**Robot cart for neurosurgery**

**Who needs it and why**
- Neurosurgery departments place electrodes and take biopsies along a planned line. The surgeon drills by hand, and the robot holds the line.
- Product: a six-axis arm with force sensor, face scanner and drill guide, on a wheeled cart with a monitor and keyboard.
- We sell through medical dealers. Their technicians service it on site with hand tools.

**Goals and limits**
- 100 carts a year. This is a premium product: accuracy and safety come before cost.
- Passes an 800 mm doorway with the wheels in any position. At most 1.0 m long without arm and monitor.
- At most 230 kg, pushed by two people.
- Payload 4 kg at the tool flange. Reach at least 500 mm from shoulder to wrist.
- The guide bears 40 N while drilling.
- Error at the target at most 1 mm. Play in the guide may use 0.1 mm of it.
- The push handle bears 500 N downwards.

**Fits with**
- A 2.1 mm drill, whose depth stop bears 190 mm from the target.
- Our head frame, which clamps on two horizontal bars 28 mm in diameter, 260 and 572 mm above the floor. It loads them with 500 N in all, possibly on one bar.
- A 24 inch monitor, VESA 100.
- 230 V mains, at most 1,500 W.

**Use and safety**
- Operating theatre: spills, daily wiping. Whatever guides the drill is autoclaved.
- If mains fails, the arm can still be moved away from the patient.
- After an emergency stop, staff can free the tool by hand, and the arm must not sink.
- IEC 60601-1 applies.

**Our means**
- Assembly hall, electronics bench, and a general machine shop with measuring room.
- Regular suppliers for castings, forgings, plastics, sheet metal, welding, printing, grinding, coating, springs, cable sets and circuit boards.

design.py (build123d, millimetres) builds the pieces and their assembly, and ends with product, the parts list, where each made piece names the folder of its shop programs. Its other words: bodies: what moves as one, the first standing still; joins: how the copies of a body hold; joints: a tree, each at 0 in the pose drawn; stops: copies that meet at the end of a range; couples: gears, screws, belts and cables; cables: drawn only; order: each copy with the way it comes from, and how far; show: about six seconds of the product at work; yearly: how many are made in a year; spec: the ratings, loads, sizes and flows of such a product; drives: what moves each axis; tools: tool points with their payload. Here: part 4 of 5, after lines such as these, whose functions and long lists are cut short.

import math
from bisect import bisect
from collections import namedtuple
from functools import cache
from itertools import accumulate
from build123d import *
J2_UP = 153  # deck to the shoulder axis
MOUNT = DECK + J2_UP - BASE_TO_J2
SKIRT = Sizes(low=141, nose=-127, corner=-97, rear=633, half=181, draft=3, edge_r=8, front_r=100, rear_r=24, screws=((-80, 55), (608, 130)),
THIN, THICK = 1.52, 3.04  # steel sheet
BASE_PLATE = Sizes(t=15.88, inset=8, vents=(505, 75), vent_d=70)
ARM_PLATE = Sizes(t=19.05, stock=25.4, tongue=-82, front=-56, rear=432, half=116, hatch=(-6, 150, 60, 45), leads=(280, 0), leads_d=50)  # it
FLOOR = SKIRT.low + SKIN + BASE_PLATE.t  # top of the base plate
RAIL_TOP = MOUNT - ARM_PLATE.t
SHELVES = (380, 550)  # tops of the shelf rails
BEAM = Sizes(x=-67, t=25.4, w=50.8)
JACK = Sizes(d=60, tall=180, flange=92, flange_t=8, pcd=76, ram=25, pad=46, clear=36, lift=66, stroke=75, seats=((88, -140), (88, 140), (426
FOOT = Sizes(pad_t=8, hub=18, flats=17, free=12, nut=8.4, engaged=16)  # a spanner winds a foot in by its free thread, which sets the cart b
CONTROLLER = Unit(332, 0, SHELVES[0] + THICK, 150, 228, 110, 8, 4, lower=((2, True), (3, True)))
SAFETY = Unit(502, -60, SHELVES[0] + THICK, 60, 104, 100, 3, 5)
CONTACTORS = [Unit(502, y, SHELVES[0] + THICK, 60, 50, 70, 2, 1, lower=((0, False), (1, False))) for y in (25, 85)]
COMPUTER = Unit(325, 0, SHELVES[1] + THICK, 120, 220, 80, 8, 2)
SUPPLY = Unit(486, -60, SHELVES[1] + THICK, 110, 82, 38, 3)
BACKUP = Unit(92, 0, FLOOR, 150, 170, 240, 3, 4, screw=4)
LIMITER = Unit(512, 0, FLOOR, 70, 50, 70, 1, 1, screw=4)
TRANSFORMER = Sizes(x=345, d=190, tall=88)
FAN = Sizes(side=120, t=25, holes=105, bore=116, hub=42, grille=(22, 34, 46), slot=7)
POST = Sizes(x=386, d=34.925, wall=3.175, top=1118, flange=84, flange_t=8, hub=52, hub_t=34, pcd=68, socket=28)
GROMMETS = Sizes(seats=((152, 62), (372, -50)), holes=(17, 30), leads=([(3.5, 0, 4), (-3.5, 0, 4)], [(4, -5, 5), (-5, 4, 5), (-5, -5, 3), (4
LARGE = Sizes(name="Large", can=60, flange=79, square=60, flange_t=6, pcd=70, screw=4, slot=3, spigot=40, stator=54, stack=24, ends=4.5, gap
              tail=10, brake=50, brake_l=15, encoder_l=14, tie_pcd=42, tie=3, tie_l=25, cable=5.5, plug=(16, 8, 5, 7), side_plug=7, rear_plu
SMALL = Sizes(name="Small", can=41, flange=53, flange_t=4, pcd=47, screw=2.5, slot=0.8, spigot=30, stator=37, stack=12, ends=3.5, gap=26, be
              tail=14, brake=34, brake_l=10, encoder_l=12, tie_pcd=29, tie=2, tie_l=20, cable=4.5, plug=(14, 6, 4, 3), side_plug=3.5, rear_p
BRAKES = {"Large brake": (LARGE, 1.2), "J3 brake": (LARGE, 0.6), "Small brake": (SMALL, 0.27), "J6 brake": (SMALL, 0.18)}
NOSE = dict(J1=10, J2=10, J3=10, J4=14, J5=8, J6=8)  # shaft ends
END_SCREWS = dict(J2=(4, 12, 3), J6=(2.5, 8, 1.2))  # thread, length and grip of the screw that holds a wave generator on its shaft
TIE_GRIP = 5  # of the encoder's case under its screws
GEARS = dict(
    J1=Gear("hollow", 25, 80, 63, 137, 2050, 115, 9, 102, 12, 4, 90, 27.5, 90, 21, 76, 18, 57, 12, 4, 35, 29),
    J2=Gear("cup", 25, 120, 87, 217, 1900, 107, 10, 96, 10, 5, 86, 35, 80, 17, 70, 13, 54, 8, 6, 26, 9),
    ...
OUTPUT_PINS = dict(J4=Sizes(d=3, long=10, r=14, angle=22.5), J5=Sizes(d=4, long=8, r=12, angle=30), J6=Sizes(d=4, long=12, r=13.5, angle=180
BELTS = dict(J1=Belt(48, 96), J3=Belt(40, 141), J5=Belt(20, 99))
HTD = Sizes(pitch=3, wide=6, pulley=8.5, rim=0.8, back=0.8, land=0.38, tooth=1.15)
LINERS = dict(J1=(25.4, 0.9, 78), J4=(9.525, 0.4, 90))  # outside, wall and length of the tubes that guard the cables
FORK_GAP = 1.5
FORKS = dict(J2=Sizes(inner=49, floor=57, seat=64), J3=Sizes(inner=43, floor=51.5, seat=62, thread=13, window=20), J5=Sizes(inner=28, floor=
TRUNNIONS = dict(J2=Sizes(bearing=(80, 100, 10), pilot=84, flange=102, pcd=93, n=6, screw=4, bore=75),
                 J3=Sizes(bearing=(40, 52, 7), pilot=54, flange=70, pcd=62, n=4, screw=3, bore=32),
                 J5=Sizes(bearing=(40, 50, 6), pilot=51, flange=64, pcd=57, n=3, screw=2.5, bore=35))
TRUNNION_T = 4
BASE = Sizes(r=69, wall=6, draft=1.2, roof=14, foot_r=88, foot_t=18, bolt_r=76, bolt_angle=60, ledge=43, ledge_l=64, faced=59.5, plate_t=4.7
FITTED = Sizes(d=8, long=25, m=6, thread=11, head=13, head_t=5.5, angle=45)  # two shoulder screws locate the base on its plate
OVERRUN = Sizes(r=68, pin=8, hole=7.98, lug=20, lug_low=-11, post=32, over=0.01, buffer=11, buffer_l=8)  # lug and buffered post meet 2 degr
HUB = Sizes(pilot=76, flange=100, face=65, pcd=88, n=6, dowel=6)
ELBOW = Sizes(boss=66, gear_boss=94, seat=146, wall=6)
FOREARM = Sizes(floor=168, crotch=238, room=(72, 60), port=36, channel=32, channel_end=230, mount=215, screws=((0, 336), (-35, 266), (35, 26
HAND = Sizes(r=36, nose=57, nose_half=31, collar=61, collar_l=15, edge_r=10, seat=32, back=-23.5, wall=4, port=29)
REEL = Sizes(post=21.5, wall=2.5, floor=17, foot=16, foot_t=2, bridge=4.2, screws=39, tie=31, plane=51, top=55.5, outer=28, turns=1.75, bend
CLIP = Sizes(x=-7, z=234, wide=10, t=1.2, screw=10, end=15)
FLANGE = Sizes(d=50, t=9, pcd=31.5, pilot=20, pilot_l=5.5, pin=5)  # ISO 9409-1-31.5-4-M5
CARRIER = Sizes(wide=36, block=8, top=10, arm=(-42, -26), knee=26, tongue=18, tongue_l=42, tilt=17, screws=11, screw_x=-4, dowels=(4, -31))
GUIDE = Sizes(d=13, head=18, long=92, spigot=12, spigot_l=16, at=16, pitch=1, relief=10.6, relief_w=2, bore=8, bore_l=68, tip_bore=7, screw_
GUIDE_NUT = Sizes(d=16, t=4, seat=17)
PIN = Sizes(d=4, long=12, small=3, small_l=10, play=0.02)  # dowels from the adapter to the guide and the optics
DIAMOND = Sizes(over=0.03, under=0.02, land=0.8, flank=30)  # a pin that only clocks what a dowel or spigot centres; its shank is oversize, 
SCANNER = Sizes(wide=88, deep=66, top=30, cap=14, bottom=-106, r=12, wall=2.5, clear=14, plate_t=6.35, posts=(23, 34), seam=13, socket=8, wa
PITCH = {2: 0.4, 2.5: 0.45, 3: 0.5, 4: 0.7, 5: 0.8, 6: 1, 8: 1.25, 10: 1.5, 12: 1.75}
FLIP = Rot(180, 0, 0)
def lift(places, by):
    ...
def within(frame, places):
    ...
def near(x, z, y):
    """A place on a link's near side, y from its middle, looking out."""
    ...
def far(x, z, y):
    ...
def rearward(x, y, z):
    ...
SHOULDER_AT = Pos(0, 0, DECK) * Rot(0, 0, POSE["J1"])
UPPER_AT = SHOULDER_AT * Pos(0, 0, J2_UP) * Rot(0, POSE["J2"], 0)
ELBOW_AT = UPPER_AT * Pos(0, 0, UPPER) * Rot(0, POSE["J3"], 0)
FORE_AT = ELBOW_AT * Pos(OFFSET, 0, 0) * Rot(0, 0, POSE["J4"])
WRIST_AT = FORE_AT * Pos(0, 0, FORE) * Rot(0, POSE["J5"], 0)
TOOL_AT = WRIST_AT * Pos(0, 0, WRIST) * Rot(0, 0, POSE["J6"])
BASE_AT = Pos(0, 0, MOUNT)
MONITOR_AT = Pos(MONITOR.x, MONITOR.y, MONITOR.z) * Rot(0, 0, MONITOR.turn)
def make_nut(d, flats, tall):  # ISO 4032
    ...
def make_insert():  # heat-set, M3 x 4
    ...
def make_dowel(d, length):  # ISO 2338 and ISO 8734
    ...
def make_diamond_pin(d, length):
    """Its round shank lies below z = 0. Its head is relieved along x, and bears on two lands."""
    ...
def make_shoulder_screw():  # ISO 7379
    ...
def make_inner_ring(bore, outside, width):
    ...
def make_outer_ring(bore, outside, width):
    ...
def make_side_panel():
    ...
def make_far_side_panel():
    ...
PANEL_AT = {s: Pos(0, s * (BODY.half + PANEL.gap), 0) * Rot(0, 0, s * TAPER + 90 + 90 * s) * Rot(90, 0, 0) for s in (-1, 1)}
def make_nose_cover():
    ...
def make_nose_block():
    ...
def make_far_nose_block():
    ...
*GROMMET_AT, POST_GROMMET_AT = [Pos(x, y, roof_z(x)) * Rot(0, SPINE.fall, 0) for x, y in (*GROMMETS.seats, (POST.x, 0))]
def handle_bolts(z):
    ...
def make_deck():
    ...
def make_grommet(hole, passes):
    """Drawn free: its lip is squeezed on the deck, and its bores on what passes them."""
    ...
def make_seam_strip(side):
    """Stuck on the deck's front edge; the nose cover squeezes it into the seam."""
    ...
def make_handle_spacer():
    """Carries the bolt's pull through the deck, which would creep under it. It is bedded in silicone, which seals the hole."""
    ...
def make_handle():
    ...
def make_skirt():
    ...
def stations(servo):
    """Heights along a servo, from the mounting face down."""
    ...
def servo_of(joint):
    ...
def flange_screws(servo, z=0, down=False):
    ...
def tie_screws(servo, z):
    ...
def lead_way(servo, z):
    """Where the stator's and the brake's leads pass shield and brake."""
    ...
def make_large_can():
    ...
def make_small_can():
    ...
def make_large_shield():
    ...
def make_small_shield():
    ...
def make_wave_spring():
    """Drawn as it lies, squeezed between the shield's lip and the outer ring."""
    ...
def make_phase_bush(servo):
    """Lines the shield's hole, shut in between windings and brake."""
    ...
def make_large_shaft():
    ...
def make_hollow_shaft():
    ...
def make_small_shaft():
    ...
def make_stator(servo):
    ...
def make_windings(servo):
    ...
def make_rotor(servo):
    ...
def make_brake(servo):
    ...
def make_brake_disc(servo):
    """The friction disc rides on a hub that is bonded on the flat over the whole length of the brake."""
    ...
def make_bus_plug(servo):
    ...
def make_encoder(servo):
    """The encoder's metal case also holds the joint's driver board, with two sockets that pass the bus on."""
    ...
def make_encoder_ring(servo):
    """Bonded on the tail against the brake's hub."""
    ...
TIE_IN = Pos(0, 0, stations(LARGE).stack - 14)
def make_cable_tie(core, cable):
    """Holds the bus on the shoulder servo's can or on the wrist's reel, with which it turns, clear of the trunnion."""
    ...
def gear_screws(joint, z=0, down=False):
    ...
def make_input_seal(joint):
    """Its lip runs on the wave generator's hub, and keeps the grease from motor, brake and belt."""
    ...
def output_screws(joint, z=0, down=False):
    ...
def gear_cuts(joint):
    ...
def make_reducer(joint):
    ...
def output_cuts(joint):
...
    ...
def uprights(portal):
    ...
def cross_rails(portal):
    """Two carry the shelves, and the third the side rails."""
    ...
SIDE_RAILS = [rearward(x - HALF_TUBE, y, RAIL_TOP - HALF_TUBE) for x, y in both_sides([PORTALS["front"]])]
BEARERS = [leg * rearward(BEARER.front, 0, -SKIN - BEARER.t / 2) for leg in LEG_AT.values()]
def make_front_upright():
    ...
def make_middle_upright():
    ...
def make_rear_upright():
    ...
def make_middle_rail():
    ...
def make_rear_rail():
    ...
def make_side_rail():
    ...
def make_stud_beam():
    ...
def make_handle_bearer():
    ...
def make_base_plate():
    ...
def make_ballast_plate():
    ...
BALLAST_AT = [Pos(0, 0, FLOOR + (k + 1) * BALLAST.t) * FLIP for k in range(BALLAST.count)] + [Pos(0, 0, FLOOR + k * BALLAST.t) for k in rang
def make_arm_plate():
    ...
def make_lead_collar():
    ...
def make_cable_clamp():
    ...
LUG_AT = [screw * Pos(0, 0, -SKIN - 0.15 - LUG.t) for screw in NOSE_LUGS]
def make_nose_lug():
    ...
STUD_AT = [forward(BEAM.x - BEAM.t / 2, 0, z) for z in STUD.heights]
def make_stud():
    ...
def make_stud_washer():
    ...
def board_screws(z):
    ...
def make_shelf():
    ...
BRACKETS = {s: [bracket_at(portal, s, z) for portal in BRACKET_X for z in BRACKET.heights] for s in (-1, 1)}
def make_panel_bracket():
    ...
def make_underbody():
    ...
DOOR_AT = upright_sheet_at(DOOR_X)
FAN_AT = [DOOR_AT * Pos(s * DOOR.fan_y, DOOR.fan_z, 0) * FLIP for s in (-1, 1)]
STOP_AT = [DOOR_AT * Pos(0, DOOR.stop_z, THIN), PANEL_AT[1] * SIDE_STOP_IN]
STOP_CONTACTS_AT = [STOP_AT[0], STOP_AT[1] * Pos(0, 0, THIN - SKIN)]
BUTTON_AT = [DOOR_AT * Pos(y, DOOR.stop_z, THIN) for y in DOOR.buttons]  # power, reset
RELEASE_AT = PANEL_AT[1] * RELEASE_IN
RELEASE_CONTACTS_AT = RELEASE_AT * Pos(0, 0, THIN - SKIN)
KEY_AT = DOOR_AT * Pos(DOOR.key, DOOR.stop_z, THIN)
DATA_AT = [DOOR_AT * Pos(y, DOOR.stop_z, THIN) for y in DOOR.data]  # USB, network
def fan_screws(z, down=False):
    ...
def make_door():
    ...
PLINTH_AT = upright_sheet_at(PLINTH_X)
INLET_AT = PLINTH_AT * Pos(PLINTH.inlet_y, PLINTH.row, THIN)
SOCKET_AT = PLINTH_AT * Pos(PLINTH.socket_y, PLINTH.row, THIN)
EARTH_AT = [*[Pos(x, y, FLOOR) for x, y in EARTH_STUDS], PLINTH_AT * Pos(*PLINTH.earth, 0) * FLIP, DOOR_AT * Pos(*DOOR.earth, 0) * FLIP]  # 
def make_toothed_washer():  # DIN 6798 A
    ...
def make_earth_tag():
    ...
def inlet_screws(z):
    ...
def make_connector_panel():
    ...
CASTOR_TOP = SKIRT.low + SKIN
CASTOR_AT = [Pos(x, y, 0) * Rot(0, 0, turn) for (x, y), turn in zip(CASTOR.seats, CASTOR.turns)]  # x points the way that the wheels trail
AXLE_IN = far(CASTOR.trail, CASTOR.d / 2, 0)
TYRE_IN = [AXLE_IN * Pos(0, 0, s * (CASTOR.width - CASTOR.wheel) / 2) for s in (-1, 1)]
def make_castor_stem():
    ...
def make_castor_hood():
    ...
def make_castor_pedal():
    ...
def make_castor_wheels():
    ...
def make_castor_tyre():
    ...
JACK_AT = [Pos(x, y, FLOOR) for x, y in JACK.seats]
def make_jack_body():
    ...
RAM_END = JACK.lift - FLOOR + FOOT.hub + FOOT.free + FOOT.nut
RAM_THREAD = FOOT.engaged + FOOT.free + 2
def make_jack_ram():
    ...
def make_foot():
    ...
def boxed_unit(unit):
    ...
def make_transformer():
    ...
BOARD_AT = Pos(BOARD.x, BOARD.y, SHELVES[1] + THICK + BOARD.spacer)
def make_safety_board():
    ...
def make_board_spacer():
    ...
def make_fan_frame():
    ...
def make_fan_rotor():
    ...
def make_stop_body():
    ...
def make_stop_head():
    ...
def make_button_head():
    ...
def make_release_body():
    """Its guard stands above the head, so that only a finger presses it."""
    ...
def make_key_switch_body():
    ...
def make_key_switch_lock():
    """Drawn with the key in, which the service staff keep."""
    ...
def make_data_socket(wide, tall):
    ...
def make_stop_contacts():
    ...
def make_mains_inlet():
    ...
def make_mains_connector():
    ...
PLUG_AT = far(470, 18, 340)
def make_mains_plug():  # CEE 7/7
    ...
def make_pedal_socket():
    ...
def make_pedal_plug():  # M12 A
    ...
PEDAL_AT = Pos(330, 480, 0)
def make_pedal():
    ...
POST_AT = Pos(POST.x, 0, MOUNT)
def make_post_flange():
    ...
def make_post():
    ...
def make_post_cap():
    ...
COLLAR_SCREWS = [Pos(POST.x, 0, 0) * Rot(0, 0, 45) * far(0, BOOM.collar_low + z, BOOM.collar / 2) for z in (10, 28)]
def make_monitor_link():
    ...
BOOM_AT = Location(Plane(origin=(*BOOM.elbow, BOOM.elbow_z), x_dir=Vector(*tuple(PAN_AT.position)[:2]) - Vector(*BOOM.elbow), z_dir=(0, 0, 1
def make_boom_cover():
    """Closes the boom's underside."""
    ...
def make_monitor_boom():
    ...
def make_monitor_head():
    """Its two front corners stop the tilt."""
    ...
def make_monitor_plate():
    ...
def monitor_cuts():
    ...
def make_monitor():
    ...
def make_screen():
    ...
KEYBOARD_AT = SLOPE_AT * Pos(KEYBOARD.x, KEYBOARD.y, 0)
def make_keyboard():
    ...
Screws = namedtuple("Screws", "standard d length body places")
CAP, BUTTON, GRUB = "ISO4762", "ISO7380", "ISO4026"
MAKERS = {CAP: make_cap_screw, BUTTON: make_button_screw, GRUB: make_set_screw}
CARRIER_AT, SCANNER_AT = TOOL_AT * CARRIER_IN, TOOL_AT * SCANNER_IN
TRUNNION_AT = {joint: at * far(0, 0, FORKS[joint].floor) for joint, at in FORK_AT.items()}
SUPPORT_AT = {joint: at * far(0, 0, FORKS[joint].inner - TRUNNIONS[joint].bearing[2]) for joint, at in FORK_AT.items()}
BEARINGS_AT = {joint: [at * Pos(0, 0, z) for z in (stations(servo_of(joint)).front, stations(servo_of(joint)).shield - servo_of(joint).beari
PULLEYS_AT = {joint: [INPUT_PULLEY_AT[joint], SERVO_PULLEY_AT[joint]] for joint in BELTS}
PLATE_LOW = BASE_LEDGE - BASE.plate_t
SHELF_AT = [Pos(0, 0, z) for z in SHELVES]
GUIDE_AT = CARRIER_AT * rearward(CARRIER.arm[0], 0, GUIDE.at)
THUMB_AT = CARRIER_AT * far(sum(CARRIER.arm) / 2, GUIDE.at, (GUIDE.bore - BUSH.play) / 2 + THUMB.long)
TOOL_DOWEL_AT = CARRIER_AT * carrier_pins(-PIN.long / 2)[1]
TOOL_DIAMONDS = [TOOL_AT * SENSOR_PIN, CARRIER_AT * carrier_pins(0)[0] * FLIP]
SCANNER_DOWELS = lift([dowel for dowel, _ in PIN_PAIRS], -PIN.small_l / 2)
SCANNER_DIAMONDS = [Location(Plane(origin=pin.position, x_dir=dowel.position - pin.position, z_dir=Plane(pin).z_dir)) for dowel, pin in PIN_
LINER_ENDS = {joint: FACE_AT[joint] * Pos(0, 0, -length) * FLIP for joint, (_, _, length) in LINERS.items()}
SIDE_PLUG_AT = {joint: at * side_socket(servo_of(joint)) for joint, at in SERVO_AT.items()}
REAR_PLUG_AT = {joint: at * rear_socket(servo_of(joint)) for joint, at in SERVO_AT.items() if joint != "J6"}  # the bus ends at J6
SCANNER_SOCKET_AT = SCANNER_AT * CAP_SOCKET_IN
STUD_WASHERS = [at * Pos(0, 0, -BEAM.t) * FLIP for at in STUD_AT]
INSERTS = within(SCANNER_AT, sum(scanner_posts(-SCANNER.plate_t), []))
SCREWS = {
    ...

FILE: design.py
    "Clip screw": Screws(BUTTON, 4, 8, "forearm", [FORE_AT * CLIP_IN * Pos(CLIP.screw, 0, 2 * CLIP.t)]),
    "Reel screw": Screws(CAP, 2, 6, "wrist", within(WRIST_AT * REEL_IN, reel_screws(REEL.foot_t))),
    "J1 reducer screw": Screws(CAP, 4, 20, "frame", within(BASE_AT, gear_screws("J1", BASE_TOP - BASE.roof + 2, down=True))),
    "J2 reducer screw": Screws(CAP, 5, 20, "upper arm", within(GEAR_AT["J2"], gear_cuts("J2")[0].places)),
    "J3 reducer screw": Screws(CAP, 3, 10, "upper arm", within(GEAR_AT["J3"], gear_cuts("J3")[1].places)),
    "J4 reducer screw": Screws(CAP, 3, 12, "elbow", within(GEAR_AT["J4"], gear_cuts("J4")[0].places)),
    "J5 reducer screw": Screws(CAP, 2.5, 12, "forearm", within(GEAR_AT["J5"], gear_cuts("J5")[1].places)),
    "J6 reducer screw": Screws(CAP, 2.5, 25, "wrist", within(GEAR_AT["J6"], gear_cuts("J6")[1].places)),
    "J1 output screw": Screws(CAP, 4, 20, "shoulder", within(FACE_AT["J1"], turntable_cuts()[0].places)),
    "J2 output screw": Screws(CAP, 6, 16, "shoulder", within(FACE_AT["J2"], drive_hub_cuts()[1].places)),
    "J3 output screw": Screws(CAP, 5, 16, "elbow", within(FACE_AT["J3"], output_screws("J3", ELBOW.wall))),
    "J4 output screw": Screws(CAP, 3, 12, "forearm", within(FORE_AT, output_screws("J4", FOREARM.floor))),
    "J5 output screw": Screws(BUTTON, 3, 10, "wrist", within(FACE_AT["J5"], output_screws("J5", HAND.wall))),
    "J6 output screw": Screws(CAP, 3, 10, "tool", within(TOOL_AT, output_screws("J6", -FLANGE.pilot_l))),
    "J1 servo screw": Screws(CAP, 4, 10, "frame", within(SERVO_AT["J1"], flange_screws(LARGE))),
    "J2 servo screw": Screws(CAP, 4, 12, "upper arm", within(SERVO_AT["J2"], flange_screws(LARGE, -LARGE.flange_t, down=True))),
    "J3 servo screw": Screws(CAP, 4, 12, "upper arm", within(SERVO_AT["J3"], flange_screws(LARGE))),
    "J4 servo screw": Screws(CAP, 2.5, 8, "elbow", within(SERVO_AT["J4"], flange_screws(SMALL, -SMALL.flange_t, down=True))),
    "J5 servo screw": Screws(CAP, 2.5, 8, "forearm", within(SERVO_AT["J5"], flange_screws(SMALL))),
    **{f"{joint} trunnion screw": Screws(CAP, TRUNNIONS[joint].screw, 10, body, within(TRUNNION_AT[joint], trunnion_screws(joint, TRUNNION_T))) for joint, body in zip(TRUNNIONS, ("shoulder", "upper arm", "forearm"))},
    **{f"{servo.name} tie screw": Screws(CAP, servo.tie, servo.tie_l, None, [SERVO_AT[joint] * screw for joint in servo.joints for screw in tie_screws(servo, stations(servo).brake - TIE_GRIP)]) for servo in (LARGE, SMALL)},
    **{f"{joint} end screw": Screws(CAP, d, length, None, [SERVO_AT[joint] * end_screw(joint)]) for joint, (d, length, _) in END_SCREWS.items()},
    "Pulley set screw": Screws(GRUB, 3, 4, None, [at * pulley_screw(bore) for joint in BELTS for at, bore in zip(PULLEYS_AT[joint], (stub(joint), NOSE[joint]))]),
    "Adapter screw": Screws(BUTTON, 5, 12, "tool", within(TOOL_AT, adapter_cuts()[1].places)),
    "Sensor screw": Screws(CAP, 4, 16, "tool", within(TOOL_AT, sensor_screws())),
    "Carrier screw": Screws(CAP, 5, 16, "tool", within(CARRIER_AT, carrier_screws(CARRIER.block))),
    "Tongue screw": Screws(CAP, 5, 25, "tool", within(CARRIER_AT * TONGUE_IN, TONGUE_SCREWS)),
    "Optic screw": Screws(CAP, 3, 12, "tool", within(SCANNER_AT, optic_screws(0, 0) + optic_screws(1, 0))),
    "Scanner case screw": Screws(CAP, 3, 10, "tool", within(SCANNER_AT, scanner_posts(0)[0])),
    "Scanner cap screw": Screws(CAP, 3, 16, "tool", within(SCANNER_AT, scanner_posts(4)[1]))}


def fitted(name):
    standard, d, length, _, places = SCREWS[name]
    return placed(MAKERS[standard](d, length), places)


def placed(piece, places):
    return [place * piece for place in places]


def in_servos(servo, piece):
    return placed(piece, [SERVO_AT[joint] for joint in servo.joints])


def on_shafts(servo, piece):
    return placed(piece, [at for joint in servo.joints for at in BEARINGS_AT[joint]])


def plugged(servo):
    return placed(make_bus_plug(servo), [plugs[joint] for plugs in (SIDE_PLUG_AT, REAR_PLUG_AT) for joint in servo.joints if joint in plugs])


if __name__ == "__main__":
    assembly = Compound(children=[
        Pos(0, 0, FLOOR - BASE_PLATE.t) * make_base_plate(),  # Base plate-1
        *placed(make_front_upright(), uprights("front")),  # Front upright
        *placed(make_middle_upright(), uprights("middle")),  # Middle upright
        *placed(make_rear_upright(), uprights("rear")),  # Rear upright
        *placed(make_middle_rail(), cross_rails("middle")),  # Middle rail
        *placed(make_rear_rail(), cross_rails("rear")),  # Rear rail
        *placed(make_side_rail(), SIDE_RAILS),  # Side rail
        Pos(BEAM.x, 0, FLOOR) * make_stud_beam(),  # Stud beam-1
        Pos(0, 0, RAIL_TOP) * make_arm_plate(),  # Arm plate-1
        *placed(make_handle_bearer(), BEARERS),  # Handle bearer
        *placed(make_nose_lug(), LUG_AT),  # Nose lug
        *placed(make_stud(), STUD_AT),  # Stud
        *placed(make_stud_washer(), STUD_WASHERS),  # Stud washer
        *placed(make_shelf(), SHELF_AT),  # Shelf
        Location() * make_skirt(),  # Skirt-1
        Pos(0, 0, SKIRT.low - THIN) * make_underbody(),  # Underbody box-1
        PANEL_AT[-1] * make_side_panel(),  # Side panel-1
        PANEL_AT[1] * make_far_side_panel(),  # Far side panel-1
        *placed(make_panel_bracket(), BRACKETS[-1] + BRACKETS[1]),  # Panel bracket
        Location() * make_nose_cover(),  # Nose cover-1
        Location() * make_nose_block(),  # Nose block-1
        Location() * make_far_nose_block(),  # Far nose block-1
        Location() * make_deck(),  # Deck-1
        GROMMET_AT[0] * make_grommet(GROMMETS.holes[0], GROMMETS.leads[0]),  # Grommet-1

        GROMMET_AT[1] * make_grommet(GROMMETS.holes[1], GROMMETS.leads[1]),  # Cord grommet-1
        POST_GROMMET_AT * make_grommet(GROMMETS.post_hole, [(0, 0, POST.d)]),  # Post grommet-1
        Location() * make_seam_strip(0),  # Seam strip-1
        Location() * make_seam_strip(1),  # Far seam strip-1
        Pos(*ARM_PLATE.leads, MOUNT) * make_lead_collar(),  # Lead collar-1
        *placed(make_handle_spacer(), handle_bolts(0)),  # Handle spacer
        Location() * make_handle(),  # Handle-1
        DOOR_AT * make_door(),  # Door-1
        PLINTH_AT * make_connector_panel(),  # Connector panel-1
        *placed(make_castor_stem(), CASTOR_AT),  # Castor stem
        *placed(make_castor_hood(), CASTOR_AT),  # Castor hood
        *placed(make_castor_pedal(), CASTOR_AT),  # Castor pedal
        *placed(make_castor_wheels(), [at * AXLE_IN for at in CASTOR_AT]),  # Castor wheels
        *placed(make_castor_tyre(), [at * tyre for at in CASTOR_AT for tyre in TYRE_IN]),  # Castor tyre
        *placed(make_jack_body(), JACK_AT),  # Jack body
        *placed(make_jack_ram(), JACK_AT),  # Jack ram
        *placed(make_foot(), JACK_AT),  # Foot
        *placed(make_nut(10, 16, FOOT.nut), lift(JACK_AT, RAM_END - FOOT.nut)),  # Foot nut
        *placed(make_ballast_plate(), BALLAST_AT),  # Ballast plate
        Pos(TRANSFORMER.x, 0, FLOOR) * make_transformer(),  # Transformer-1
        Pos(0, 0, LIMITER.z) * boxed_unit(LIMITER),  # Inrush limiter-1
        *placed(make_toothed_washer(), EARTH_AT),  # Toothed washer
        *placed(make_earth_tag(), lift(EARTH_AT, 0.6)),  # Earth tag
        *placed(make_nut(5, 8, 4.7), lift(EARTH_AT[2:], 1.6)),  # Earth nut
        Pos(0, 0, RAIL_TOP) * make_cable_clamp(),  # Cable clamp-1
        Pos(0, 0, BACKUP.z) * boxed_unit(BACKUP),  # Backup supply-1
        Pos(0, 0, CONTROLLER.z) * boxed_unit(CONTROLLER),  # Controller-1
        Pos(0, 0, SAFETY.z) * boxed_unit(SAFETY),  # Safety module-1
        *placed(boxed_unit(CONTACTORS[0]), [Pos(0, unit.y - CONTACTORS[0].y, unit.z) for unit in CONTACTORS]),  # Contactor
        Pos(0, 0, COMPUTER.z) * boxed_unit(COMPUTER),  # Computer-1
        Pos(0, 0, SUPPLY.z) * boxed_unit(SUPPLY),  # Power supply-1
        BOARD_AT * make_safety_board(),  # Safety board-1
        *placed(make_board_spacer(), board_screws(SHELVES[1] + THICK)),  # Board spacer
        *placed(make_fan_frame(), FAN_AT),  # Fan frame
        *placed(make_fan_rotor(), FAN_AT),  # Fan rotor
        *placed(make_nut(4, 7, 3.2), [at * nut for at in FAN_AT for nut in fan_screws(FAN.t)]),  # Fan nut
        *placed(make_stop_body(), STOP_AT),  # Stop button body
        *placed(make_stop_head(), STOP_AT),  # Stop button head
        *placed(make_stop_contacts(), STOP_CONTACTS_AT),  # Stop button contacts
        *placed(make_stop_body(), BUTTON_AT),  # Push button body
        *placed(make_button_head(), BUTTON_AT),  # Push button head
        *placed(make_stop_contacts(), BUTTON_AT),  # Push button contacts
        RELEASE_AT * make_release_body(),  # Release button body-1
        RELEASE_AT * make_button_head(),  # Release button head-1
        RELEASE_CONTACTS_AT * make_stop_contacts(),  # Release button contacts-1
        KEY_AT * make_key_switch_body(),  # Key switch body-1
        KEY_AT * make_key_switch_lock(),  # Key switch lock-1
        KEY_AT * make_stop_contacts(),  # Key switch contacts-1
        DATA_AT[0] * make_data_socket(12.5, 5.1),  # USB socket-1
        DATA_AT[1] * make_data_socket(11.9, 8.4),  # Network socket-1
        *placed(make_nut(22, 27, 4), lift(DATA_AT, -THIN - 4)),  # Data socket nut
        INLET_AT * make_mains_inlet(),  # Mains inlet-1
        *placed(make_nut(3, 5.5, 2.4), within(INLET_AT, inlet_screws(-THIN - 2.4))),  # Inlet nut
        INLET_AT * make_mains_connector(),  # Mains connector-1
        PLUG_AT * make_mains_plug(),  # Mains plug-1
        SOCKET_AT * make_pedal_socket(),  # Pedal socket-1
        SOCKET_AT * Pos(0, 0, -THIN - 3) * make_nut(16, 19, 3),  # Socket nut-1
        SOCKET_AT * make_pedal_plug(),  # Pedal plug-1
        PEDAL_AT * make_pedal(),  # Pedal-1
        POST_AT * make_post_flange(),  # Post flange-1
        POST_AT * make_post(),  # Post-1
        Pos(POST.x, 0, POST.top) * make_post_cap(),  # Post cap-1
        Location() * make_monitor_link(),  # Monitor link-1
        BOOM_AT * make_monitor_boom(),  # Monitor boom-1
        BOOM_AT * make_boom_cover(),  # Boom cover-1
        MONITOR_AT * make_monitor_head(),  # Monitor head-1
        MONITOR_AT * make_monitor_plate(),  # Monitor plate-1
        MONITOR_AT * make_monitor(),  # Monitor-1
        MONITOR_AT * make_screen(),  # Screen-1
        KEYBOARD_AT * make_keyboard(),  # Keyboard-1
        BASE_AT * make_base(),  # Base-1
        *placed(make_shoulder_screw(), [Pos(x, y, RAIL_TOP) * FLIP for x, y in BASE_FITS]),  # Locating screw
        BASE_AT * Pos(0, 0, PLATE_LOW) * make_servo_plate(),  # Servo plate-1
        SHOULDER_AT * make_turntable(),  # Turntable-1
        BASE_AT * STOP_POST_IN * make_dowel(OVERRUN.pin + OVERRUN.over, OVERRUN.post),  # Stop post-1
        BASE_AT * STOP_POST_IN * make_stop_buffer(),  # Stop buffer-1
        SHOULDER_AT * Pos(-OVERRUN.r, 0, OVERRUN.lug_low) * make_dowel(OVERRUN.pin, OVERRUN.lug),  # Stop lug-1
        SHOULDER_AT * make_cable_sleeve(),  # Cable sleeve-1
        SHOULDER_AT * make_base_liner(),  # Base liner-1
        LINER_ENDS["J1"] * make_liner_bush("J1"),  # Base liner bush-1
        SHOULDER_AT * make_shoulder(),  # Shoulder-1
        SHOULDER_AT * WINDOW_IN * make_window_grip(),  # Window grip-1
        SHOULDER_AT * INDEX_IN * make_index_plate(),  # Index plate-1
        SHOULDER_AT * near(0, J2_UP, FORKS["J2"].inner + FORK_GAP) * hub_dowel(0) * make_dowel(HUB.dowel, 14),  # Hub dowel-1
        FACE_AT["J2"] * make_drive_hub(),  # Drive hub-1
        TRUNNION_AT["J2"] * make_shoulder_trunnion(),  # Shoulder trunnion-1
        SHOULDER_AT * make_shoulder_cover(),  # Shoulder cover-1
        SHOULDER_AT * make_far_shoulder_cover(),  # Far shoulder cover-1
        UPPER_AT * make_upper_arm(),  # Upper arm-1
        TRUNNION_AT["J3"] * make_elbow_trunnion(),  # Elbow trunnion-1
        TRUNNION_AT["J3"] * make_cable_bush("J3"),  # J3 cable bush-1
        UPPER_AT * make_upper_arm_cover(),  # Upper arm cover-1
        UPPER_AT * make_far_upper_arm_cover(),  # Far upper arm cover-1
        ELBOW_AT * make_elbow(),  # Elbow-1
        FACE_AT["J4"] * make_elbow_liner(),  # Elbow liner-1
        *placed(make_liner_bush("J4"), [FACE_AT["J4"], LINER_ENDS["J4"]]),  # Elbow liner bush
        FORE_AT * make_forearm(),  # Forearm-1
        OUTPUT_PIN_AT["J4"] * make_dowel(OUTPUT_PINS["J4"].d, OUTPUT_PINS["J4"].long),  # J4 output dowel-1
        FORE_AT * Pos(0, 0, FOREARM.crotch) * make_port_plug(),  # Port plug-1
        FORE_AT * make_cable_mount(),  # Cable mount-1
        TRUNNION_AT["J5"] * make_wrist_trunnion(),  # Wrist trunnion-1
        FORE_AT * CLIP_IN * make_p_clip(),  # Cable clip-1
        FORE_AT * make_forearm_cover(),  # Forearm cover-1
        FORE_AT * make_far_forearm_cover(),  # Far forearm cover-1
        WRIST_AT * make_wrist(),  # Wrist-1
        OUTPUT_PIN_AT["J5"] * make_dowel(OUTPUT_PINS["J5"].d, OUTPUT_PINS["J5"].long),  # J5 output dowel-1
        WRIST_AT * REEL_IN * make_wrist_reel(),  # Wrist reel-1
        WRIST_AT * far(0, 0, REEL.tie) * Rot(0, 0, -90) * make_cable_tie(REEL.post, SMALL.cable),  # Reel tie-1
        GEAR_AT["J1"] * make_reducer("J1"),  # J1 reducer-1
        OUTPUT_AT["J1"] * make_reducer_output("J1"),  # J1 reducer output-1
        GEAR_AT["J1"] * make_wave_generator("J1"),  # J1 wave generator-1
        GEAR_AT["J1"] * make_input_seal("J1"),  # J1 input seal-1
        INPUT_PULLEY_AT["J1"] * make_pulley("J1", stub("J1"), flanged=False),  # J1 input pulley-1
        SERVO_PULLEY_AT["J1"] * make_pulley("J1", NOSE["J1"], flanged=True),  # J1 servo pulley-1
        INPUT_PULLEY_AT["J1"] * make_belt("J1"),  # J1 belt-1
        GEAR_AT["J2"] * make_reducer("J2"),  # J2 reducer-1
        OUTPUT_AT["J2"] * make_reducer_output("J2"),  # J2 reducer output-1
        GEAR_AT["J2"] * make_wave_generator("J2"),  # J2 wave generator-1
        GEAR_AT["J2"] * make_input_seal("J2"),  # J2 input seal-1
        FACE_AT["J2"] * make_grease_plug(),  # Grease plug-1
        SUPPORT_AT["J2"] * make_inner_ring(*TRUNNIONS["J2"].bearing),  # J2 inner ring-1
        SUPPORT_AT["J2"] * make_outer_ring(*TRUNNIONS["J2"].bearing),  # J2 outer ring-1
        GEAR_AT["J3"] * make_reducer("J3"),  # J3 reducer-1
        OUTPUT_AT["J3"] * make_reducer_output("J3"),  # J3 reducer output-1
        GEAR_AT["J3"] * make_wave_generator("J3"),  # J3 wave generator-1
        GEAR_AT["J3"] * make_input_seal("J3"),  # J3 input seal-1
        INPUT_PULLEY_AT["J3"] * make_pulley("J3", stub("J3"), flanged=False),  # J3 input pulley-1
        SERVO_PULLEY_AT["J3"] * make_pulley("J3", NOSE["J3"], flanged=True),  # J3 servo pulley-1
        INPUT_PULLEY_AT["J3"] * make_belt("J3"),  # J3 belt-1
        SUPPORT_AT["J3"] * make_inner_ring(*TRUNNIONS["J3"].bearing),  # J3 inner ring-1
        SUPPORT_AT["J3"] * make_outer_ring(*TRUNNIONS["J3"].bearing),  # J3 outer ring-1
        GEAR_AT["J4"] * make_reducer("J4"),  # J4 reducer-1
        OUTPUT_AT["J4"] * make_reducer_output("J4"),  # J4 reducer output-1
        GEAR_AT["J4"] * make_wave_generator("J4"),  # J4 wave generator-1
        GEAR_AT["J4"] * make_input_seal("J4"),  # J4 input seal-1
        GEAR_AT["J5"] * make_reducer("J5"),  # J5 reducer-1
        OUTPUT_AT["J5"] * make_reducer_output("J5"),  # J5 reducer output-1
        GEAR_AT["J5"] * make_wave_generator("J5"),  # J5 wave generator-1
        GEAR_AT["J5"] * make_input_seal("J5"),  # J5 input seal-1
        INPUT_PULLEY_AT["J5"] * make_pulley("J5", stub("J5"), flanged=False),  # J5 input pulley-1
        SERVO_PULLEY_AT["J5"] * make_pulley("J5", NOSE["J5"], flanged=True),  # J5 servo pulley-1
        INPUT_PULLEY_AT["J5"] * make_belt("J5"),  # J5 belt-1
        SUPPORT_AT["J5"] * make_inner_ring(*TRUNNIONS["J5"].bearing),  # J5 inner ring-1
        SUPPORT_AT["J5"] * make_outer_ring(*TRUNNIONS["J5"].bearing),  # J5 outer ring-1
        GEAR_AT["J6"] * make_reducer("J6"),  # J6 reducer-1
        OUTPUT_AT["J6"] * make_reducer_output("J6"),  # J6 reducer output-1
        SERVO_AT["J6"] * make_wave_generator("J6"),  # J6 wave generator-1
        GEAR_AT["J6"] * make_input_seal("J6"),  # J6 input seal-1
        *in_servos(LARGE, make_large_shaft()),  # Large shaft
        SERVO_AT["J4"] * make_hollow_shaft(),  # Hollow shaft-1
        *placed(make_small_shaft(), [SERVO_AT["J5"], SERVO_AT["J6"]]),  # Small shaft
        *in_servos(LARGE, make_large_can()),  # Large can
        *in_servos(LARGE, make_large_shield()),  # Large shield
        *in_servos(LARGE, make_stator(LARGE)),  # Large stator
        *in_servos(LARGE, make_windings(LARGE)),  # Large windings
        *in_servos(LARGE, make_rotor(LARGE)),  # Large rotor
        *placed(make_brake(LARGE), [SERVO_AT["J1"], SERVO_AT["J2"]]),  # Large brake
        SERVO_AT["J3"] * make_brake(LARGE),  # J3 brake-1
        *placed(make_brake_disc(LARGE), [SERVO_AT["J1"], SERVO_AT["J2"]]),  # Large brake disc
        SERVO_AT["J3"] * make_brake_disc(LARGE),  # J3 brake disc-1
        *in_servos(LARGE, make_encoder(LARGE)),  # Large encoder
        *in_servos(LARGE, make_encoder_ring(LARGE)),  # Large encoder ring
        *placed(make_phase_bush(LARGE), [SERVO_AT[joint] * lead_way(LARGE, stations(LARGE).back) for joint in LARGE.joints]),  # Large phase bush
        *on_shafts(LARGE, make_inner_ring(*LARGE.bearing)),  # Large inner ring
        *on_shafts(LARGE, make_outer_ring(*LARGE.bearing)),  # Large outer ring
        *in_servos(SMALL, make_small_can()),  # Small can
        *in_servos(SMALL, make_small_shield()),  # Small shield
        *in_servos(SMALL, make_stator(SMALL)),  # Small stator
        *in_servos(SMALL, make_windings(SMALL)),  # Small windings
        *in_servos(SMALL, make_rotor(SMALL)),  # Small rotor
        *placed(make_brake(SMALL), [SERVO_AT["J4"], SERVO_AT["J5"]]),  # Small brake
        SERVO_AT["J6"] * make_brake(SMALL),  # J6 brake-1
        *placed(make_brake_disc(SMALL), [SERVO_AT["J4"], SERVO_AT["J5"]]),  # Small brake disc
        SERVO_AT["J6"] * make_brake_disc(SMALL),  # J6 brake disc-1
        *in_servos(SMALL, make_encoder(SMALL)),  # Small encoder
        *in_servos(SMALL, make_encoder_ring(SMALL)),  # Small encoder ring
        *placed(make_phase_bush(SMALL), [SERVO_AT[joint] * lead_way(SMALL, stations(SMALL).back) for joint in SMALL.joints]),  # Small phase bush
        *on_shafts(SMALL, make_inner_ring(*SMALL.bearing)),  # Small inner ring
        *on_shafts(SMALL, make_outer_ring(*SMALL.bearing)),  # Small outer ring
        *placed(make_wave_spring(), [rear for _, rear in BEARINGS_AT.values()]),  # Wave spring
        *plugged(LARGE),  # Large plug
        *plugged(SMALL),  # Small plug
        SERVO_AT["J2"] * TIE_IN * make_cable_tie(LARGE.can, LARGE.cable),  # Cable tie-1
        TOOL_AT * make_tool_flange(),  # Tool flange-1
        OUTPUT_PIN_AT["J6"] * make_dowel(OUTPUT_PINS["J6"].d, OUTPUT_PINS["J6"].long),  # J6 output dowel-1
        TOOL_AT * Pos(FLANGE.pcd / 2, 0, -6) * make_dowel(FLANGE.pin, 12),  # Flange dowel-1
        TOOL_AT * make_adapter(),  # Adapter-1
        TOOL_AT * make_force_sensor(),  # Force sensor-1
        TOOL_AT * make_sensor_plate(),  # Sensor plate-1
        TOOL_AT * GLAND_IN * make_sensor_gland(),  # Sensor gland-1
        CARRIER_AT * make_scanner_carrier(),  # Scanner carrier-1
        TOOL_DOWEL_AT * make_dowel(PIN.d, PIN.long),  # Tool dowel-1
        *placed(make_diamond_pin(PIN.d, PIN.long), TOOL_DIAMONDS),  # Tool diamond pin
        GUIDE_AT * make_drill_guide(),  # Drill guide-1
        GUIDE_AT * Pos(0, 0, GUIDE.spigot_l) * make_guide_nut(),  # Guide nut-1
        GUIDE_AT * make_guide_bush(),  # Guide bush-1
        THUMB_AT * make_guide_set_screw(),  # Guide set screw-1
        *placed(make_dowel(PIN.small, PIN.small_l), SCANNER_DOWELS),  # Scanner dowel
        *placed(make_diamond_pin(PIN.small, PIN.small_l), SCANNER_DIAMONDS),  # Scanner diamond pin
        SCANNER_AT * make_optical_plate(),  # Optical plate-1
        SCANNER_AT * rearward(0, OPTICS_Y[1], 0) * make_lead_bush(),  # Lead bush-1
        SCANNER_AT * make_optic(0),  # Projector-1
        SCANNER_AT * make_optic(1),  # Camera-1
        SCANNER_AT * make_scanner_case(),  # Scanner case-1
        SCANNER_AT * window_face(SCANNER.bottom + WINDOW_T) * make_scanner_window(0),  # Projector window-1
        SCANNER_AT * window_face(SCANNER.bottom + WINDOW_T) * make_scanner_window(1),  # Camera window-1
        *placed(make_insert(), INSERTS),  # Insert
        SCANNER_AT * make_scanner_cap(),  # Scanner cap-1
        SCANNER_SOCKET_AT * make_scanner_socket(),  # Scanner socket-1
        SCANNER_SOCKET_AT * Pos(0, 0, -SCANNER.wall - 2) * make_nut(SCANNER.socket, 10, 2),  # Scanner socket nut-1
        SCANNER_SOCKET_AT * make_scanner_plug(),  # Scanner plug-1
        *fitted("Skirt screw"),  # Skirt screw
        *fitted("Underbody screw"),  # Underbody screw
        *fitted("Jack screw"),  # Jack screw
        *fitted("Ballast bolt"),  # Ballast bolt
        *fitted("Transformer bolt"),  # Transformer bolt
        *fitted("Earth screw"),  # Earth screw
        *fitted("Shelf screw"),  # Shelf screw
        *fitted("Backup screw"),  # Backup screw
        *fitted("Limiter screw"),  # Limiter screw
        *fitted("Unit screw"),  # Unit screw
        *fitted("Board screw"),  # Board screw
        *fitted("Stud screw"),  # Stud screw
        *fitted("Stud stop screw"),  # Stud stop screw
        *fitted("Post flange screw"),  # Post flange screw
        *fitted("Post set screw"),  # Post set screw
        *fitted("Handle bolt"),  # Handle bolt
        *fitted("Base bolt"),  # Base bolt
        *fitted("Clamp screw"),  # Clamp screw
        *fitted("Upper nose screw"),  # Upper nose screw
        *fitted("Lower nose screw"),  # Lower nose screw
        *fitted("Panel peg"),  # Panel peg
        *fitted("Bracket screw"),  # Bracket screw
        *fitted("Connector panel screw"),  # Connector panel screw
        *fitted("Door screw"),  # Door screw
        *fitted("Fan screw"),  # Fan screw
        *fitted("Inlet screw"),  # Inlet screw
        *fitted("Collar set screw"),  # Collar set screw
        *fitted("Monitor screw"),  # Monitor screw
        *fitted("Servo plate screw"),  # Servo plate screw
        *fitted("Turntable screw"),  # Turntable screw
        *fitted("Hub screw"),  # Hub screw
        *fitted("Index screw"),  # Index screw
        *fitted("Shoulder cover screw"),  # Shoulder cover screw
        *fitted("Far shoulder cover screw"),  # Far shoulder cover screw
        *fitted("Upper arm cover screw"),  # Upper arm cover screw
        *fitted("Forearm cover screw"),  # Forearm cover screw
        *fitted("Clip screw"),  # Clip screw
        *fitted("Reel screw"),  # Reel screw
        *fitted("J1 reducer screw"),  # J1 reducer screw
        *fitted("J2 reducer screw"),  # J2 reducer screw
        *fitted("J3 reducer screw"),  # J3 reducer screw
        *fitted("J4 reducer screw"),  # J4 reducer screw
        *fitted("J5 reducer screw"),  # J5 reducer screw
        *fitted("J6 reducer screw"),  # J6 reducer screw
        *fitted("J1 output screw"),  # J1 output screw
        *fitted("J2 output screw"),  # J2 output screw
        *fitted("J3 output screw"),  # J3 output screw
        *fitted("J4 output screw"),  # J4 output screw
        *fitted("J5 output screw"),  # J5 output screw
        *fitted("J6 output screw"),  # J6 output screw
        *fitted("J1 servo screw"),  # J1 servo screw
        *fitted("J2 servo screw"),  # J2 servo screw
        *fitted("J3 servo screw"),  # J3 servo screw
        *fitted("J4 servo screw"),  # J4 servo screw
        *fitted("J5 servo screw"),  # J5 servo screw
        *fitted("Pulley set screw"),  # Pulley set screw
        *fitted("Adapter screw"),  # Adapter screw
        *fitted("Sensor screw"),  # Sensor screw
        *fitted("Carrier screw"),  # Carrier screw
        *fitted("Tongue screw"),  # Tongue screw
        *fitted("Optic screw"),  # Optic screw
        *fitted("Scanner case screw"),  # Scanner case screw
        *fitted("Scanner cap screw"),  # Scanner cap screw
        *fitted("J2 trunnion screw"),  # J2 trunnion screw
        *fitted("J3 trunnion screw"),  # J3 trunnion screw
        *fitted("J5 trunnion screw"),  # J5 trunnion screw
        *fitted("Large tie screw"),  # Large tie screw
        *fitted("Small tie screw"),  # Small tie screw
        *fitted("J2 end screw"),  # J2 end screw
        *fitted("J6 end screw"),  # J6 end screw
    ])


# ================================================================ product
def xyz(vector):
    return [round(v, 4) for v in vector]


def spot(place):
    return xyz(place.position)


def way(place, sign=1):
    return xyz(Plane(place).z_dir * sign)


def copies(name, count, first=1):
    return [f"{name}-{k}" for k in range(first, first + count)]


def made(material, finish, *names):
    return {name: dict(folder=name.lower().replace(" ", "_"), material=material, finish=finish) for name in names}


def bought(sold_as, material, finish, grams, threads=()):
    return dict(bought=sold_as, material=material, finish=finish, grams=round(grams, 1)) | ({"threads": list(threads)} if threads else {})


def thread(place, d, depth, male=False, pitch=None):
    return {"male": male, "d": d, "pitch": pitch or PITCH[d], "from": spot(place), "to": spot(place * Pos(0, 0, -depth))}


def tapped(cuts):
    return [thread(place, d, depth) for kind, places, d, depth in cuts if kind == "tap" for place in places]


STEEL, ALUMINIUM, CAST = "mild steel S235", "aluminium 6061-T6", "aluminium A356"
WHITE, BLUE, GREY, BLACK = "#eceef0 paint", "#9cc3d3 paint", "#b4b8bc paint", "#17181a paint"
WELDED = ["Base plate", "Front upright", "Middle upright", "Rear upright", "Middle rail", "Rear rail", "Side rail", "Stud beam", "Arm plate", "Handle bearer", "Nose lug"]
CASTOR_NAME, JACK_NAME = "twin wheel castor 125 mm with brake, M12 stem, 100 kg", f"electric linear actuator with flange and foot, 24 V 40 W, self-locking, {JACK.stroke} mm stroke, 1500 N"
ARM_NAME, MONITOR_NAME = "monitor arm for a 35 mm post, with friction pan and tilt head, VESA 100", "monitor 24 inch, 230 V 25 W, VESA 100"
FAN_NAME, STOP_NAME = "axial fan 120 x 120 x 25, 24 V 4 W", "emergency stop button with screw-on contact block, 22 mm, 2 NC, 24 V 3 A"
SENSOR_NAME, SOCKET_NAME = "six-component force sensor 200 N, 24 V 1.5 W", "circular panel socket M12 A, 4 pins, with nut"
BUTTON_NAME, SCANNER_SOCKET_NAME = "push button with screw-on contact block, 22 mm, 2 NO, 24 V 3 A", "circular panel socket M8 A, 8 pins, with nut"
RELEASE_NAME = "push button with full guard and screw-on contact block, 22 mm, 2 NO, 24 V 3 A"
KEY_NAME = "key switch with screw-on contact block, 22 mm, 3 positions, spring return, 2 NO, 24 V 3 A"
pieces = {
    **made(STEEL, GREY, *WELDED, "Shelf", "Panel bracket", "Index plate", "Ballast plate"),
    **made(STEEL, WHITE, "Underbody box", "Door", "Connector panel"),
    **made(STEEL, "zinc steel", "Servo plate", "Stud washer"),
    **made("stainless steel 303", "stainless steel", "Stud", "Tool flange"),

    **made("stainless steel 316", "stainless steel", "Drill guide"),
    **made("stainless steel 420", "stainless steel", "Guide bush"),
    **made("ABS", WHITE, "Skirt", "Side panel", "Far side panel"),
    **made("ABS", BLUE, "Nose cover", "Deck"),
    **made("aluminium 6063-T6", BLUE, "Handle"),
    **made(CAST, WHITE, "Base", "Shoulder", "Upper arm", "Elbow", "Forearm"),
    **made(ALUMINIUM, BLACK.replace("paint", "anodised aluminium"), "Wrist"),
    **made(ALUMINIUM, "aluminium", "Post flange", "Post", "Turntable", "Large can", "Small can", "Large shield", "Small shield", "Adapter", "Scanner carrier", "Optical plate"),
    **made("steel C45", "blackened steel", "Drive hub", "Shoulder trunnion", "Elbow trunnion", "Wrist trunnion"),
    **made("alloy steel 42CrMo4", "steel", "Large shaft", "Hollow shaft", "Small shaft"),
    **made("brass C260", "brass", "Base liner", "Elbow liner"),
    **made("PA12", WHITE, "Shoulder cover", "Far shoulder cover", "Upper arm cover", "Far upper arm cover", "Forearm cover", "Far forearm cover", "Scanner case", "Scanner cap"),
    **made("PA12", "white plastic", "Nose block", "Far nose block", "Wrist reel"),
    **made("acrylic", "#202226 plastic", "Projector window", "Camera window"),  # a dark grade that passes infrared
    **made("FR4", "green plastic", "Safety board"),
    "Cable clamp": bought("split nylon cable clamp with rubber insert for a 5.5 mm cable", "PA6", "black plastic", 9),
    "Window grip": bought("slit rubber gland insert for a 5.5 mm cable, for a 28 mm bore", "rubber", "black rubber", 3.5),
    "Cable tie": bought("heat-stabilised cable tie 3.6 x 300", "PA6", "black plastic", 1),
    "Reel tie": bought("heat-stabilised cable tie 3.6 x 140", "PA6", "black plastic", 0.4),
    "Cable clip": bought("nylon P-clip 4 mm, 10 wide, M4", "PA6", "black plastic", 0.6),
    **{f"{link} liner bush": bought(f"nylon end bush for a tube {LINERS[joint][0]} x {LINERS[joint][1]}", "PA6", "white plastic", LINERS[joint][0] / 20) for link, joint in (("Base", "J1"), ("Elbow", "J4"))},
    "Wave spring": bought("wave washer for preloading a 24 mm ball bearing, free height 1.6, 30 N at 0.8", "spring steel", "steel", 0.3),
    "Stop buffer": bought("polyurethane buffer sleeve 11 x 7.8 x 8, 90 Shore A", "TPU", "black rubber", 0.5),
    "Stop post": bought(f"hardened dowel pin {OVERRUN.pin} m6 x {OVERRUN.post}, steel, ISO 8734", "hardened steel, 60 HRC", "ground steel", 12.6),
    "Stop lug": dict(bought=f"ISO2338 {OVERRUN.pin}x{OVERRUN.lug}"),
    "Lead bush": bought("nylon cable bush for a 7 mm hole", "PA6", "black plastic", 0.2),
    "Cable mount": bought("self-adhesive cable tie mount 20 x 20", "PA6", "black plastic", 2),
    "Mains connector": bought("moulded cord connector IEC C13 with lock, 250 V 10 A", "PVC", "black plastic", 35),
    "Mains plug": bought("moulded mains plug with earth, 250 V 10 A", "PVC", "black plastic", 45),
    "Cable sleeve": bought("slit rubber cable guide, bore 12, for a 31 mm hole", "rubber", "black rubber", 4),
    "J3 cable bush": bought(f"nylon cable bush for a {TRUNNIONS['J3'].bore} mm hole", "PA6", "black plastic", 2.7),
    **{name: bought(f"slit sealing grommet for {len(leads)} leads, for a {hole} mm hole in a 3 mm panel, IP54", "rubber EPDM", "black rubber", hole ** 2 / 130)
       for name, hole, leads in zip(("Grommet", "Cord grommet"), GROMMETS.holes, GROMMETS.leads)},
    "Post grommet": bought("sealing grommet for a 35 mm tube, for a 42 mm hole in a 3 mm panel", "silicone", "light grey rubber", 5),
    "Lead collar": bought("rubber bush with raised collar, bore 42, for a 50 mm hole", "rubber EPDM", "black rubber", 28),
    **{name: bought("self-adhesive closed-cell EPDM sealing strip 3 x 3", "foam", "dark grey rubber", 0.4) for name in ("Seam strip", "Far seam strip")},
    "Port plug": bought("hole plug 36 mm", "TPE", "white rubber", 6),
    "Grease plug": bought(f"flanged sealing plug for a {GEARS['J2'].bore} mm bore, 70 Shore A", "rubber NBR", "black rubber", 1),
    "Castor stem": bought(CASTOR_NAME, "steel", "zinc steel", 130, [thread(Pos(0, 0, CASTOR_TOP + 15), 12, 15, True)]),
    "Castor hood": bought(CASTOR_NAME, "PA6", "#d9dad8 plastic", 380),
    "Castor pedal": bought(CASTOR_NAME, "PA6", "#2a2b2c plastic", 20),
    "Castor wheels": bought(CASTOR_NAME, "PA6", "#e4e5e1 plastic", 400),
    "Castor tyre": bought(CASTOR_NAME, "TPU", "#2a2b2c rubber", 90),
    "Jack body": bought(JACK_NAME, "steel", BLACK, 2200),
    "Jack ram": bought(JACK_NAME, "steel", "stainless steel", 650, [thread(Pos(0, 0, RAM_END) * FLIP, 10, RAM_THREAD)]),
    "Foot": bought("levelling foot 46 mm with spanner hexagon, M10, with rubber sole", "steel", "blackened steel", 130, [thread(Pos(0, 0, RAM_END + FOOT.engaged), 10, FOOT.engaged + FOOT.nut + FOOT.free, True)]),
    "Foot nut": dict(bought="ISO4032 M10"),
    "Transformer": bought("toroidal isolation transformer 230 V to 230 V, 1500 VA, with thermal fuse", "steel", BLACK, 13000),
    "Inrush limiter": bought("inrush current limiter for transformers, 230 V 16 A, 10 ohm with thermal fuse and bypass relay", "PC", "grey plastic", 250),
    "Earth tag": bought("ring terminal M5", "copper", "tin", 1.5),
    "Toothed washer": bought("toothed lock washer DIN 6798 A M5", "steel", "zinc steel", 0.2),
    "Earth nut": dict(bought="ISO4032 M5"),
    "Backup supply": bought("uninterruptible supply 230 V 1000 W, with remote switch and insulation monitor", "steel", BLACK, 9500),
    "Controller": bought("six-axis motion controller 230 V 800 W, with soft-starting, current-limited 48 V 600 W bus supply, brake chopper and four 24 V jack drivers with a supply loop and safe torque off", "steel", GREY, 6000),
    "Safety module": bought("configurable safety module 24 V 4 W, PL e, with pulsed two-channel inputs, monitored reset, feedback loop, delayed outputs and a relay output", "PA6", "yellow plastic", 450),
    "Contactor": bought("two-pole DC contactor for 48 V 25 A with mirror contact, coil 24 V 3 W", "PA6", "grey plastic", 360),
    "Computer": bought("fanless industrial computer 230 V 90 W", "aluminium", BLACK, 3200),
    "Power supply": bought("enclosed power supply 230 V to 24 V, 75 W", "steel", "zinc steel", 330),
    "Handle spacer": bought("spacer washer 16 x 8.4 x 3", "steel", "zinc steel", 3.4),
    "Board spacer": bought("spacer sleeve 6 x 3.2 x 8", "PA6", "white plastic", 0.2),
    "Fan frame": bought(FAN_NAME, "PBT", "black plastic", 100),
    "Fan rotor": bought(FAN_NAME, "PBT", "dark grey plastic", 70),
    "Fan nut": dict(bought="ISO4032 M4"),
    "Inlet nut": dict(bought="ISO4032 M3"),
    "Stop button body": bought(STOP_NAME, "PA6", "yellow plastic", 14, [thread(Location(), 22, 20, True, 1.5)]),
    "Stop button head": bought(STOP_NAME, "PA6", "red plastic", 14),
    "Stop button contacts": bought(STOP_NAME, "PA6", "grey plastic", 32, [thread(Pos(0, 0, -THIN), 22, 20, False, 1.5)]),
    "Push button body": bought(BUTTON_NAME, "PA6", "black plastic", 14, [thread(Location(), 22, 20, True, 1.5)]),
    "Push button head": bought(BUTTON_NAME, "PA6", "grey plastic", 4),
    "Push button contacts": bought(BUTTON_NAME, "PA6", "grey plastic", 32, [thread(Pos(0, 0, -THIN), 22, 20, False, 1.5)]),
    "Release button body": bought(RELEASE_NAME, "PA6", "black plastic", 22, [thread(Location(), 22, 20, True, 1.5)]),
    "Release button head": bought(RELEASE_NAME, "PA6", "blue plastic", 4),
    "Release button contacts": bought(RELEASE_NAME, "PA6", "grey plastic", 32, [thread(Pos(0, 0, -THIN), 22, 20, False, 1.5)]),
    "Key switch body": bought(KEY_NAME, "PA6", "black plastic", 12, [thread(Pos(0, 0, -THIN), 22, 16 - THIN, True, 1.5)]),
    "Key switch lock": bought(KEY_NAME, "zinc", "chrome", 24),
    "Key switch contacts": bought(KEY_NAME, "PA6", "grey plastic", 32, [thread(Pos(0, 0, -THIN), 22, 20, False, 1.5)]),
    **{f"{name} socket": bought(f"panel feed-through {kind}, M22", "PA6", "black plastic", 18, [thread(Location(), 22, 30, True, 1.5)]) for name, kind in (("USB", "USB A"), ("Network", "RJ45 with isolator"))},
    "Data socket nut": bought("panel nut M22 x 1.5", "PA6", "black plastic", 1.2, [thread(Pos(0, 0, 4), 22, 4, False, 1.5)]),
    "Mains inlet": bought("IEC appliance inlet C14 with two-pole switch and two fuses, 250 V 10 A", "PA6", "black plastic", 30),
    "Pedal socket": bought(SOCKET_NAME, "brass", "nickel", 21, [thread(Location(), 16, 15, True, 1.5), thread(Pos(0, 0, 13), 12, 9, True, 1)]),
    "Pedal plug": bought("moulded cable plug M12 A, 4 pins", "TPU", "black plastic", 15, [thread(Pos(0, 0, 13), 12, 8.5, False, 1)]),
    "Pedal": bought("sealed enabling foot switch with rubber dome, two separate contacts that close while pressed, 24 V 1 A", "rubber", "yellow rubber", 420),
    "Socket nut": bought(SOCKET_NAME, "brass", "nickel", 3, [thread(Pos(0, 0, 3), 16, 3, False, 1.5)]),
    "Monitor link": bought(ARM_NAME, "aluminium", GREY, 700, [thread(screw, 8, 6) for screw in COLLAR_SCREWS]),
    "Monitor boom": bought(ARM_NAME, "aluminium", GREY, 1050),
    "Boom cover": bought(ARM_NAME, "ABS", "black plastic", 50),
    "Post cap": bought("ribbed plug for a round tube 35 x 3.2", "LDPE", "light grey plastic", 4),
    "Monitor head": bought(ARM_NAME, "aluminium", GREY, 280),
    "Monitor plate": bought(ARM_NAME, "steel", BLACK, 300),
    "Monitor": bought(MONITOR_NAME, "ABS", "black plastic", 3300, tapped(monitor_cuts())),
    "Screen": bought(MONITOR_NAME, "glass", "#1c2228 plastic", 300),
    "Keyboard": bought("sealed keyboard on rubber feet, USB 5 V 0.5 W", "ABS", "white plastic", 550),
    "Locating screw": bought("shoulder screw ISO 7379 8 x 25, M6", "steel", "blackened steel", 17, [thread(Pos(0, 0, -FITTED.long), FITTED.m, FITTED.thread, True)]),
    "Hub dowel": dict(bought="ISO2338 6x14"),
    "Flange dowel": dict(bought="ISO2338 5x12"),
    **{f"{joint} output dowel": dict(bought=f"ISO2338 {pin.d}x{pin.long}") for joint, pin in OUTPUT_PINS.items()},
    "Tool dowel": dict(bought=f"ISO2338 {PIN.d}x{PIN.long}"),
    "Scanner dowel": dict(bought=f"ISO2338 {PIN.small}x{PIN.small_l}"),
    **{f"{name} diamond pin": bought(f"diamond locating pin {d} x {length}, shank {d + DIAMOND.over:g}, head {d - DIAMOND.under:g} with lands of {DIAMOND.land}", "hardened steel", "ground steel", grams)
       for name, d, length, grams in (("Tool", PIN.d, PIN.long, 1), ("Scanner", PIN.small, PIN.small_l, 0.5))},
    "Guide nut": bought("knurled ring nut M12 x 1, 16 x 4", "stainless steel", "stainless steel", 2.6, [thread(Pos(0, 0, GUIDE_NUT.t), GUIDE.spigot, GUIDE_NUT.t, False, GUIDE.pitch)]),
    "Guide set screw": bought("knurled thumb screw M4 x 16 with dog point", "stainless steel", "stainless steel", 8, [thread(Location(), 4, THUMB.long - 2, True)]),
    "Scanner socket": bought(SCANNER_SOCKET_NAME, "brass", "nickel", 5, [thread(Location(), SCANNER.socket, 9, True, 1), thread(Pos(0, 0, 8), SCANNER.socket, 6.5, True, 1)]),
    "Scanner socket nut": bought(SCANNER_SOCKET_NAME, "brass", "nickel", 0.6, [thread(Pos(0, 0, 2), SCANNER.socket, 2, False, 1)]),
    "Scanner plug": bought("moulded cable plug M8 A, 8 pins", "TPU", "black plastic", 5, [thread(Pos(0, 0, 8), SCANNER.socket, 6, False, 1)]),
    "Insert": dict(bought="INSERT M3x4"),
    "Force sensor": bought(SENSOR_NAME, "aluminium", "#a8202c paint", 330),
    "Sensor plate": bought(SENSOR_NAME, "aluminium", "aluminium", 220, tapped(sensor_plate_cuts())),
    "Sensor gland": bought(SENSOR_NAME, "PA6", "black plastic", 4),
    "Projector": bought("infrared structured light projector module 12 V 10 W", "aluminium", BLACK, 160, tapped(optic_cuts(0))),
    "Camera": bought("machine vision camera with lens, 12 V 3 W", "aluminium", BLACK, 110, tapped(optic_cuts(1))),
    **{name: dict(bought=f"{s.standard} M{s.d}x{s.length}") for name, s in SCREWS.items()}}
pieces["Drill guide"]["threads"] = [thread(Pos(0, 0, GUIDE_END), GUIDE.spigot, GUIDE_NUT.t, True, GUIDE.pitch)]
for joint, gear in GEARS.items():
    name = f"strain wave reducer, {gear.kind} type size {gear.size}, {gear.ratio}:1, housed with crossed roller bearing and lip seals"
    pieces[f"{joint} input seal"] = bought(name, "rubber NBR", "black rubber", gear.hub / 15)
    pieces[f"{joint} reducer"] = bought(name, "steel", "blackened steel", 0.7 * gear.grams, tapped(gear_cuts(joint)))
    pieces[f"{joint} reducer output"] = bought(name, "steel", "blackened steel", 0.22 * gear.grams, tapped(output_cuts(joint)))
    pieces[f"{joint} wave generator"] = bought(name, "steel", "steel", 0.045 * gear.grams)
for joint, belt in BELTS.items():
    pieces[f"{joint} belt"] = bought(f"timing belt HTD {2 * belt.centres + belt.teeth * HTD.pitch}-3M-{HTD.wide}", "rubber", "black rubber", 6)
    for kind, bore in (("input", stub(joint)), ("servo", NOSE[joint])):
        pieces[f"{joint} {kind} pulley"] = bought(f"timing pulley HTD 3M, {belt.teeth} teeth, D bore {bore}", "aluminium", "aluminium", 0.024 * pitch_radius(joint) ** 2 * math.pi, tapped(pulley_cuts(joint, bore)))
for joint, trunnion in TRUNNIONS.items():
    name, (bore, outside, width) = "thin section ball bearing {} x {} x {}, sealed".format(*trunnion.bearing), trunnion.bearing
    grams = 0.0042 * (outside ** 2 - bore ** 2) * width
    pieces[f"{joint} inner ring"], pieces[f"{joint} outer ring"] = bought(name, "steel", "steel", 0.4 * grams), bought(name, "steel", "steel", 0.6 * grams)
for name, (servo, holds) in BRAKES.items():
    brake, scale_by = f"spring applied brake {servo.brake} mm, {holds} N m, 24 V {6 if servo is LARGE else 3} W", 1 if servo is LARGE else 0.22
    pieces |= {name: bought(brake, "steel", "blackened steel", 170 * scale_by), f"{name} disc": bought(brake, "steel", "steel", 30 * scale_by)}
for servo, watts, amps, signals, bearing, scale_by in ((LARGE, 200, 15, 9, 6901, 1), (SMALL, 40, 4, 7, 6802, 0.22)):
    motor = f"frameless servo motor {servo.stator} mm, 48 V {watts} W, {servo.torque} N m"
    encoder = f"absolute multi-turn encoder {servo.brake} mm with driver board in a metal case, 48 V, {amps} A peak behind its own fuse, 24 V 1.5 W logic supply, safe torque off, brake output, bus passed on at 15 A"
    pieces |= {f"{servo.name} stator": bought(motor, "steel", "steel", 155 * scale_by), f"{servo.name} windings": bought(motor, "copper", "copper", 130 * scale_by),
               f"{servo.name} rotor": bought(motor, "steel", "nickel", 100 * scale_by), f"{servo.name} encoder": bought(encoder, "aluminium", "#17181a anodised aluminium", 55 * scale_by ** 0.5),
               f"{servo.name} encoder ring": bought(encoder, "steel", "nickel", 5 * scale_by),
               f"{servo.name} plug": bought(f"keyed latching crimp plug {servo.plug[0]} x {servo.plug[1]}, 3 power contacts for 15 A and {signals} signal contacts", "PA6", "white plastic", 2 * scale_by ** 0.5),
               f"{servo.name} phase bush": bought(f"insulating bush 4.2 x 3.2 x {servo.bearing[2] + 3}", "PTFE", "white plastic", 0.1),
               f"{servo.name} inner ring": dict(bought=f"BEARING {bearing}"), f"{servo.name} outer ring": dict(bought=f"BEARING {bearing}")}


def screws_of(name, first=0, count=None):
    return copies(name, count or len(SCREWS[name].places) - first, first + 1)


def of_servo(joint, part, count=1):
    """The copies of a servo's part that belong to one joint."""
    servo = servo_of(joint)
    if f"{joint} {part}" in ("J3 brake", "J3 brake disc", "J6 brake", "J6 brake disc"):
        return [f"{joint} {part}-1"]
    return copies(f"{servo.name} {part}", count, servo.joints.index(joint) * count + 1)


def plugs_of(joint):
    """The side plug, and the rear one if there is one."""
    servo = servo_of(joint)
    return [f"{servo.name} plug-{servo.joints.index(joint) + k}" for k in (1, 4)[:1 + (joint in REAR_PLUG_AT)]]


def spring_of(joint):
    return f"Wave spring-{list(BEARINGS_AT).index(joint) + 1}"


def shaft_of(joint):
    return dict(J4="Hollow shaft-1", J5="Small shaft-1", J6="Small shaft-2").get(joint) or of_servo(joint, "shaft")[0]


def pulley_set_screws(joint):
    return copies("Pulley set screw", 2, 2 * list(BELTS).index(joint) + 1)


def one_each(*names):
    return [f"{name}-1" for name in names]


def hinge(name, on, moves, place, limits=None, **more):
    return dict(name=name, type="hinge", on=on, moves=moves, at=spot(place), axis=way(place), **more) | ({"range": list(limits)} if limits else {})
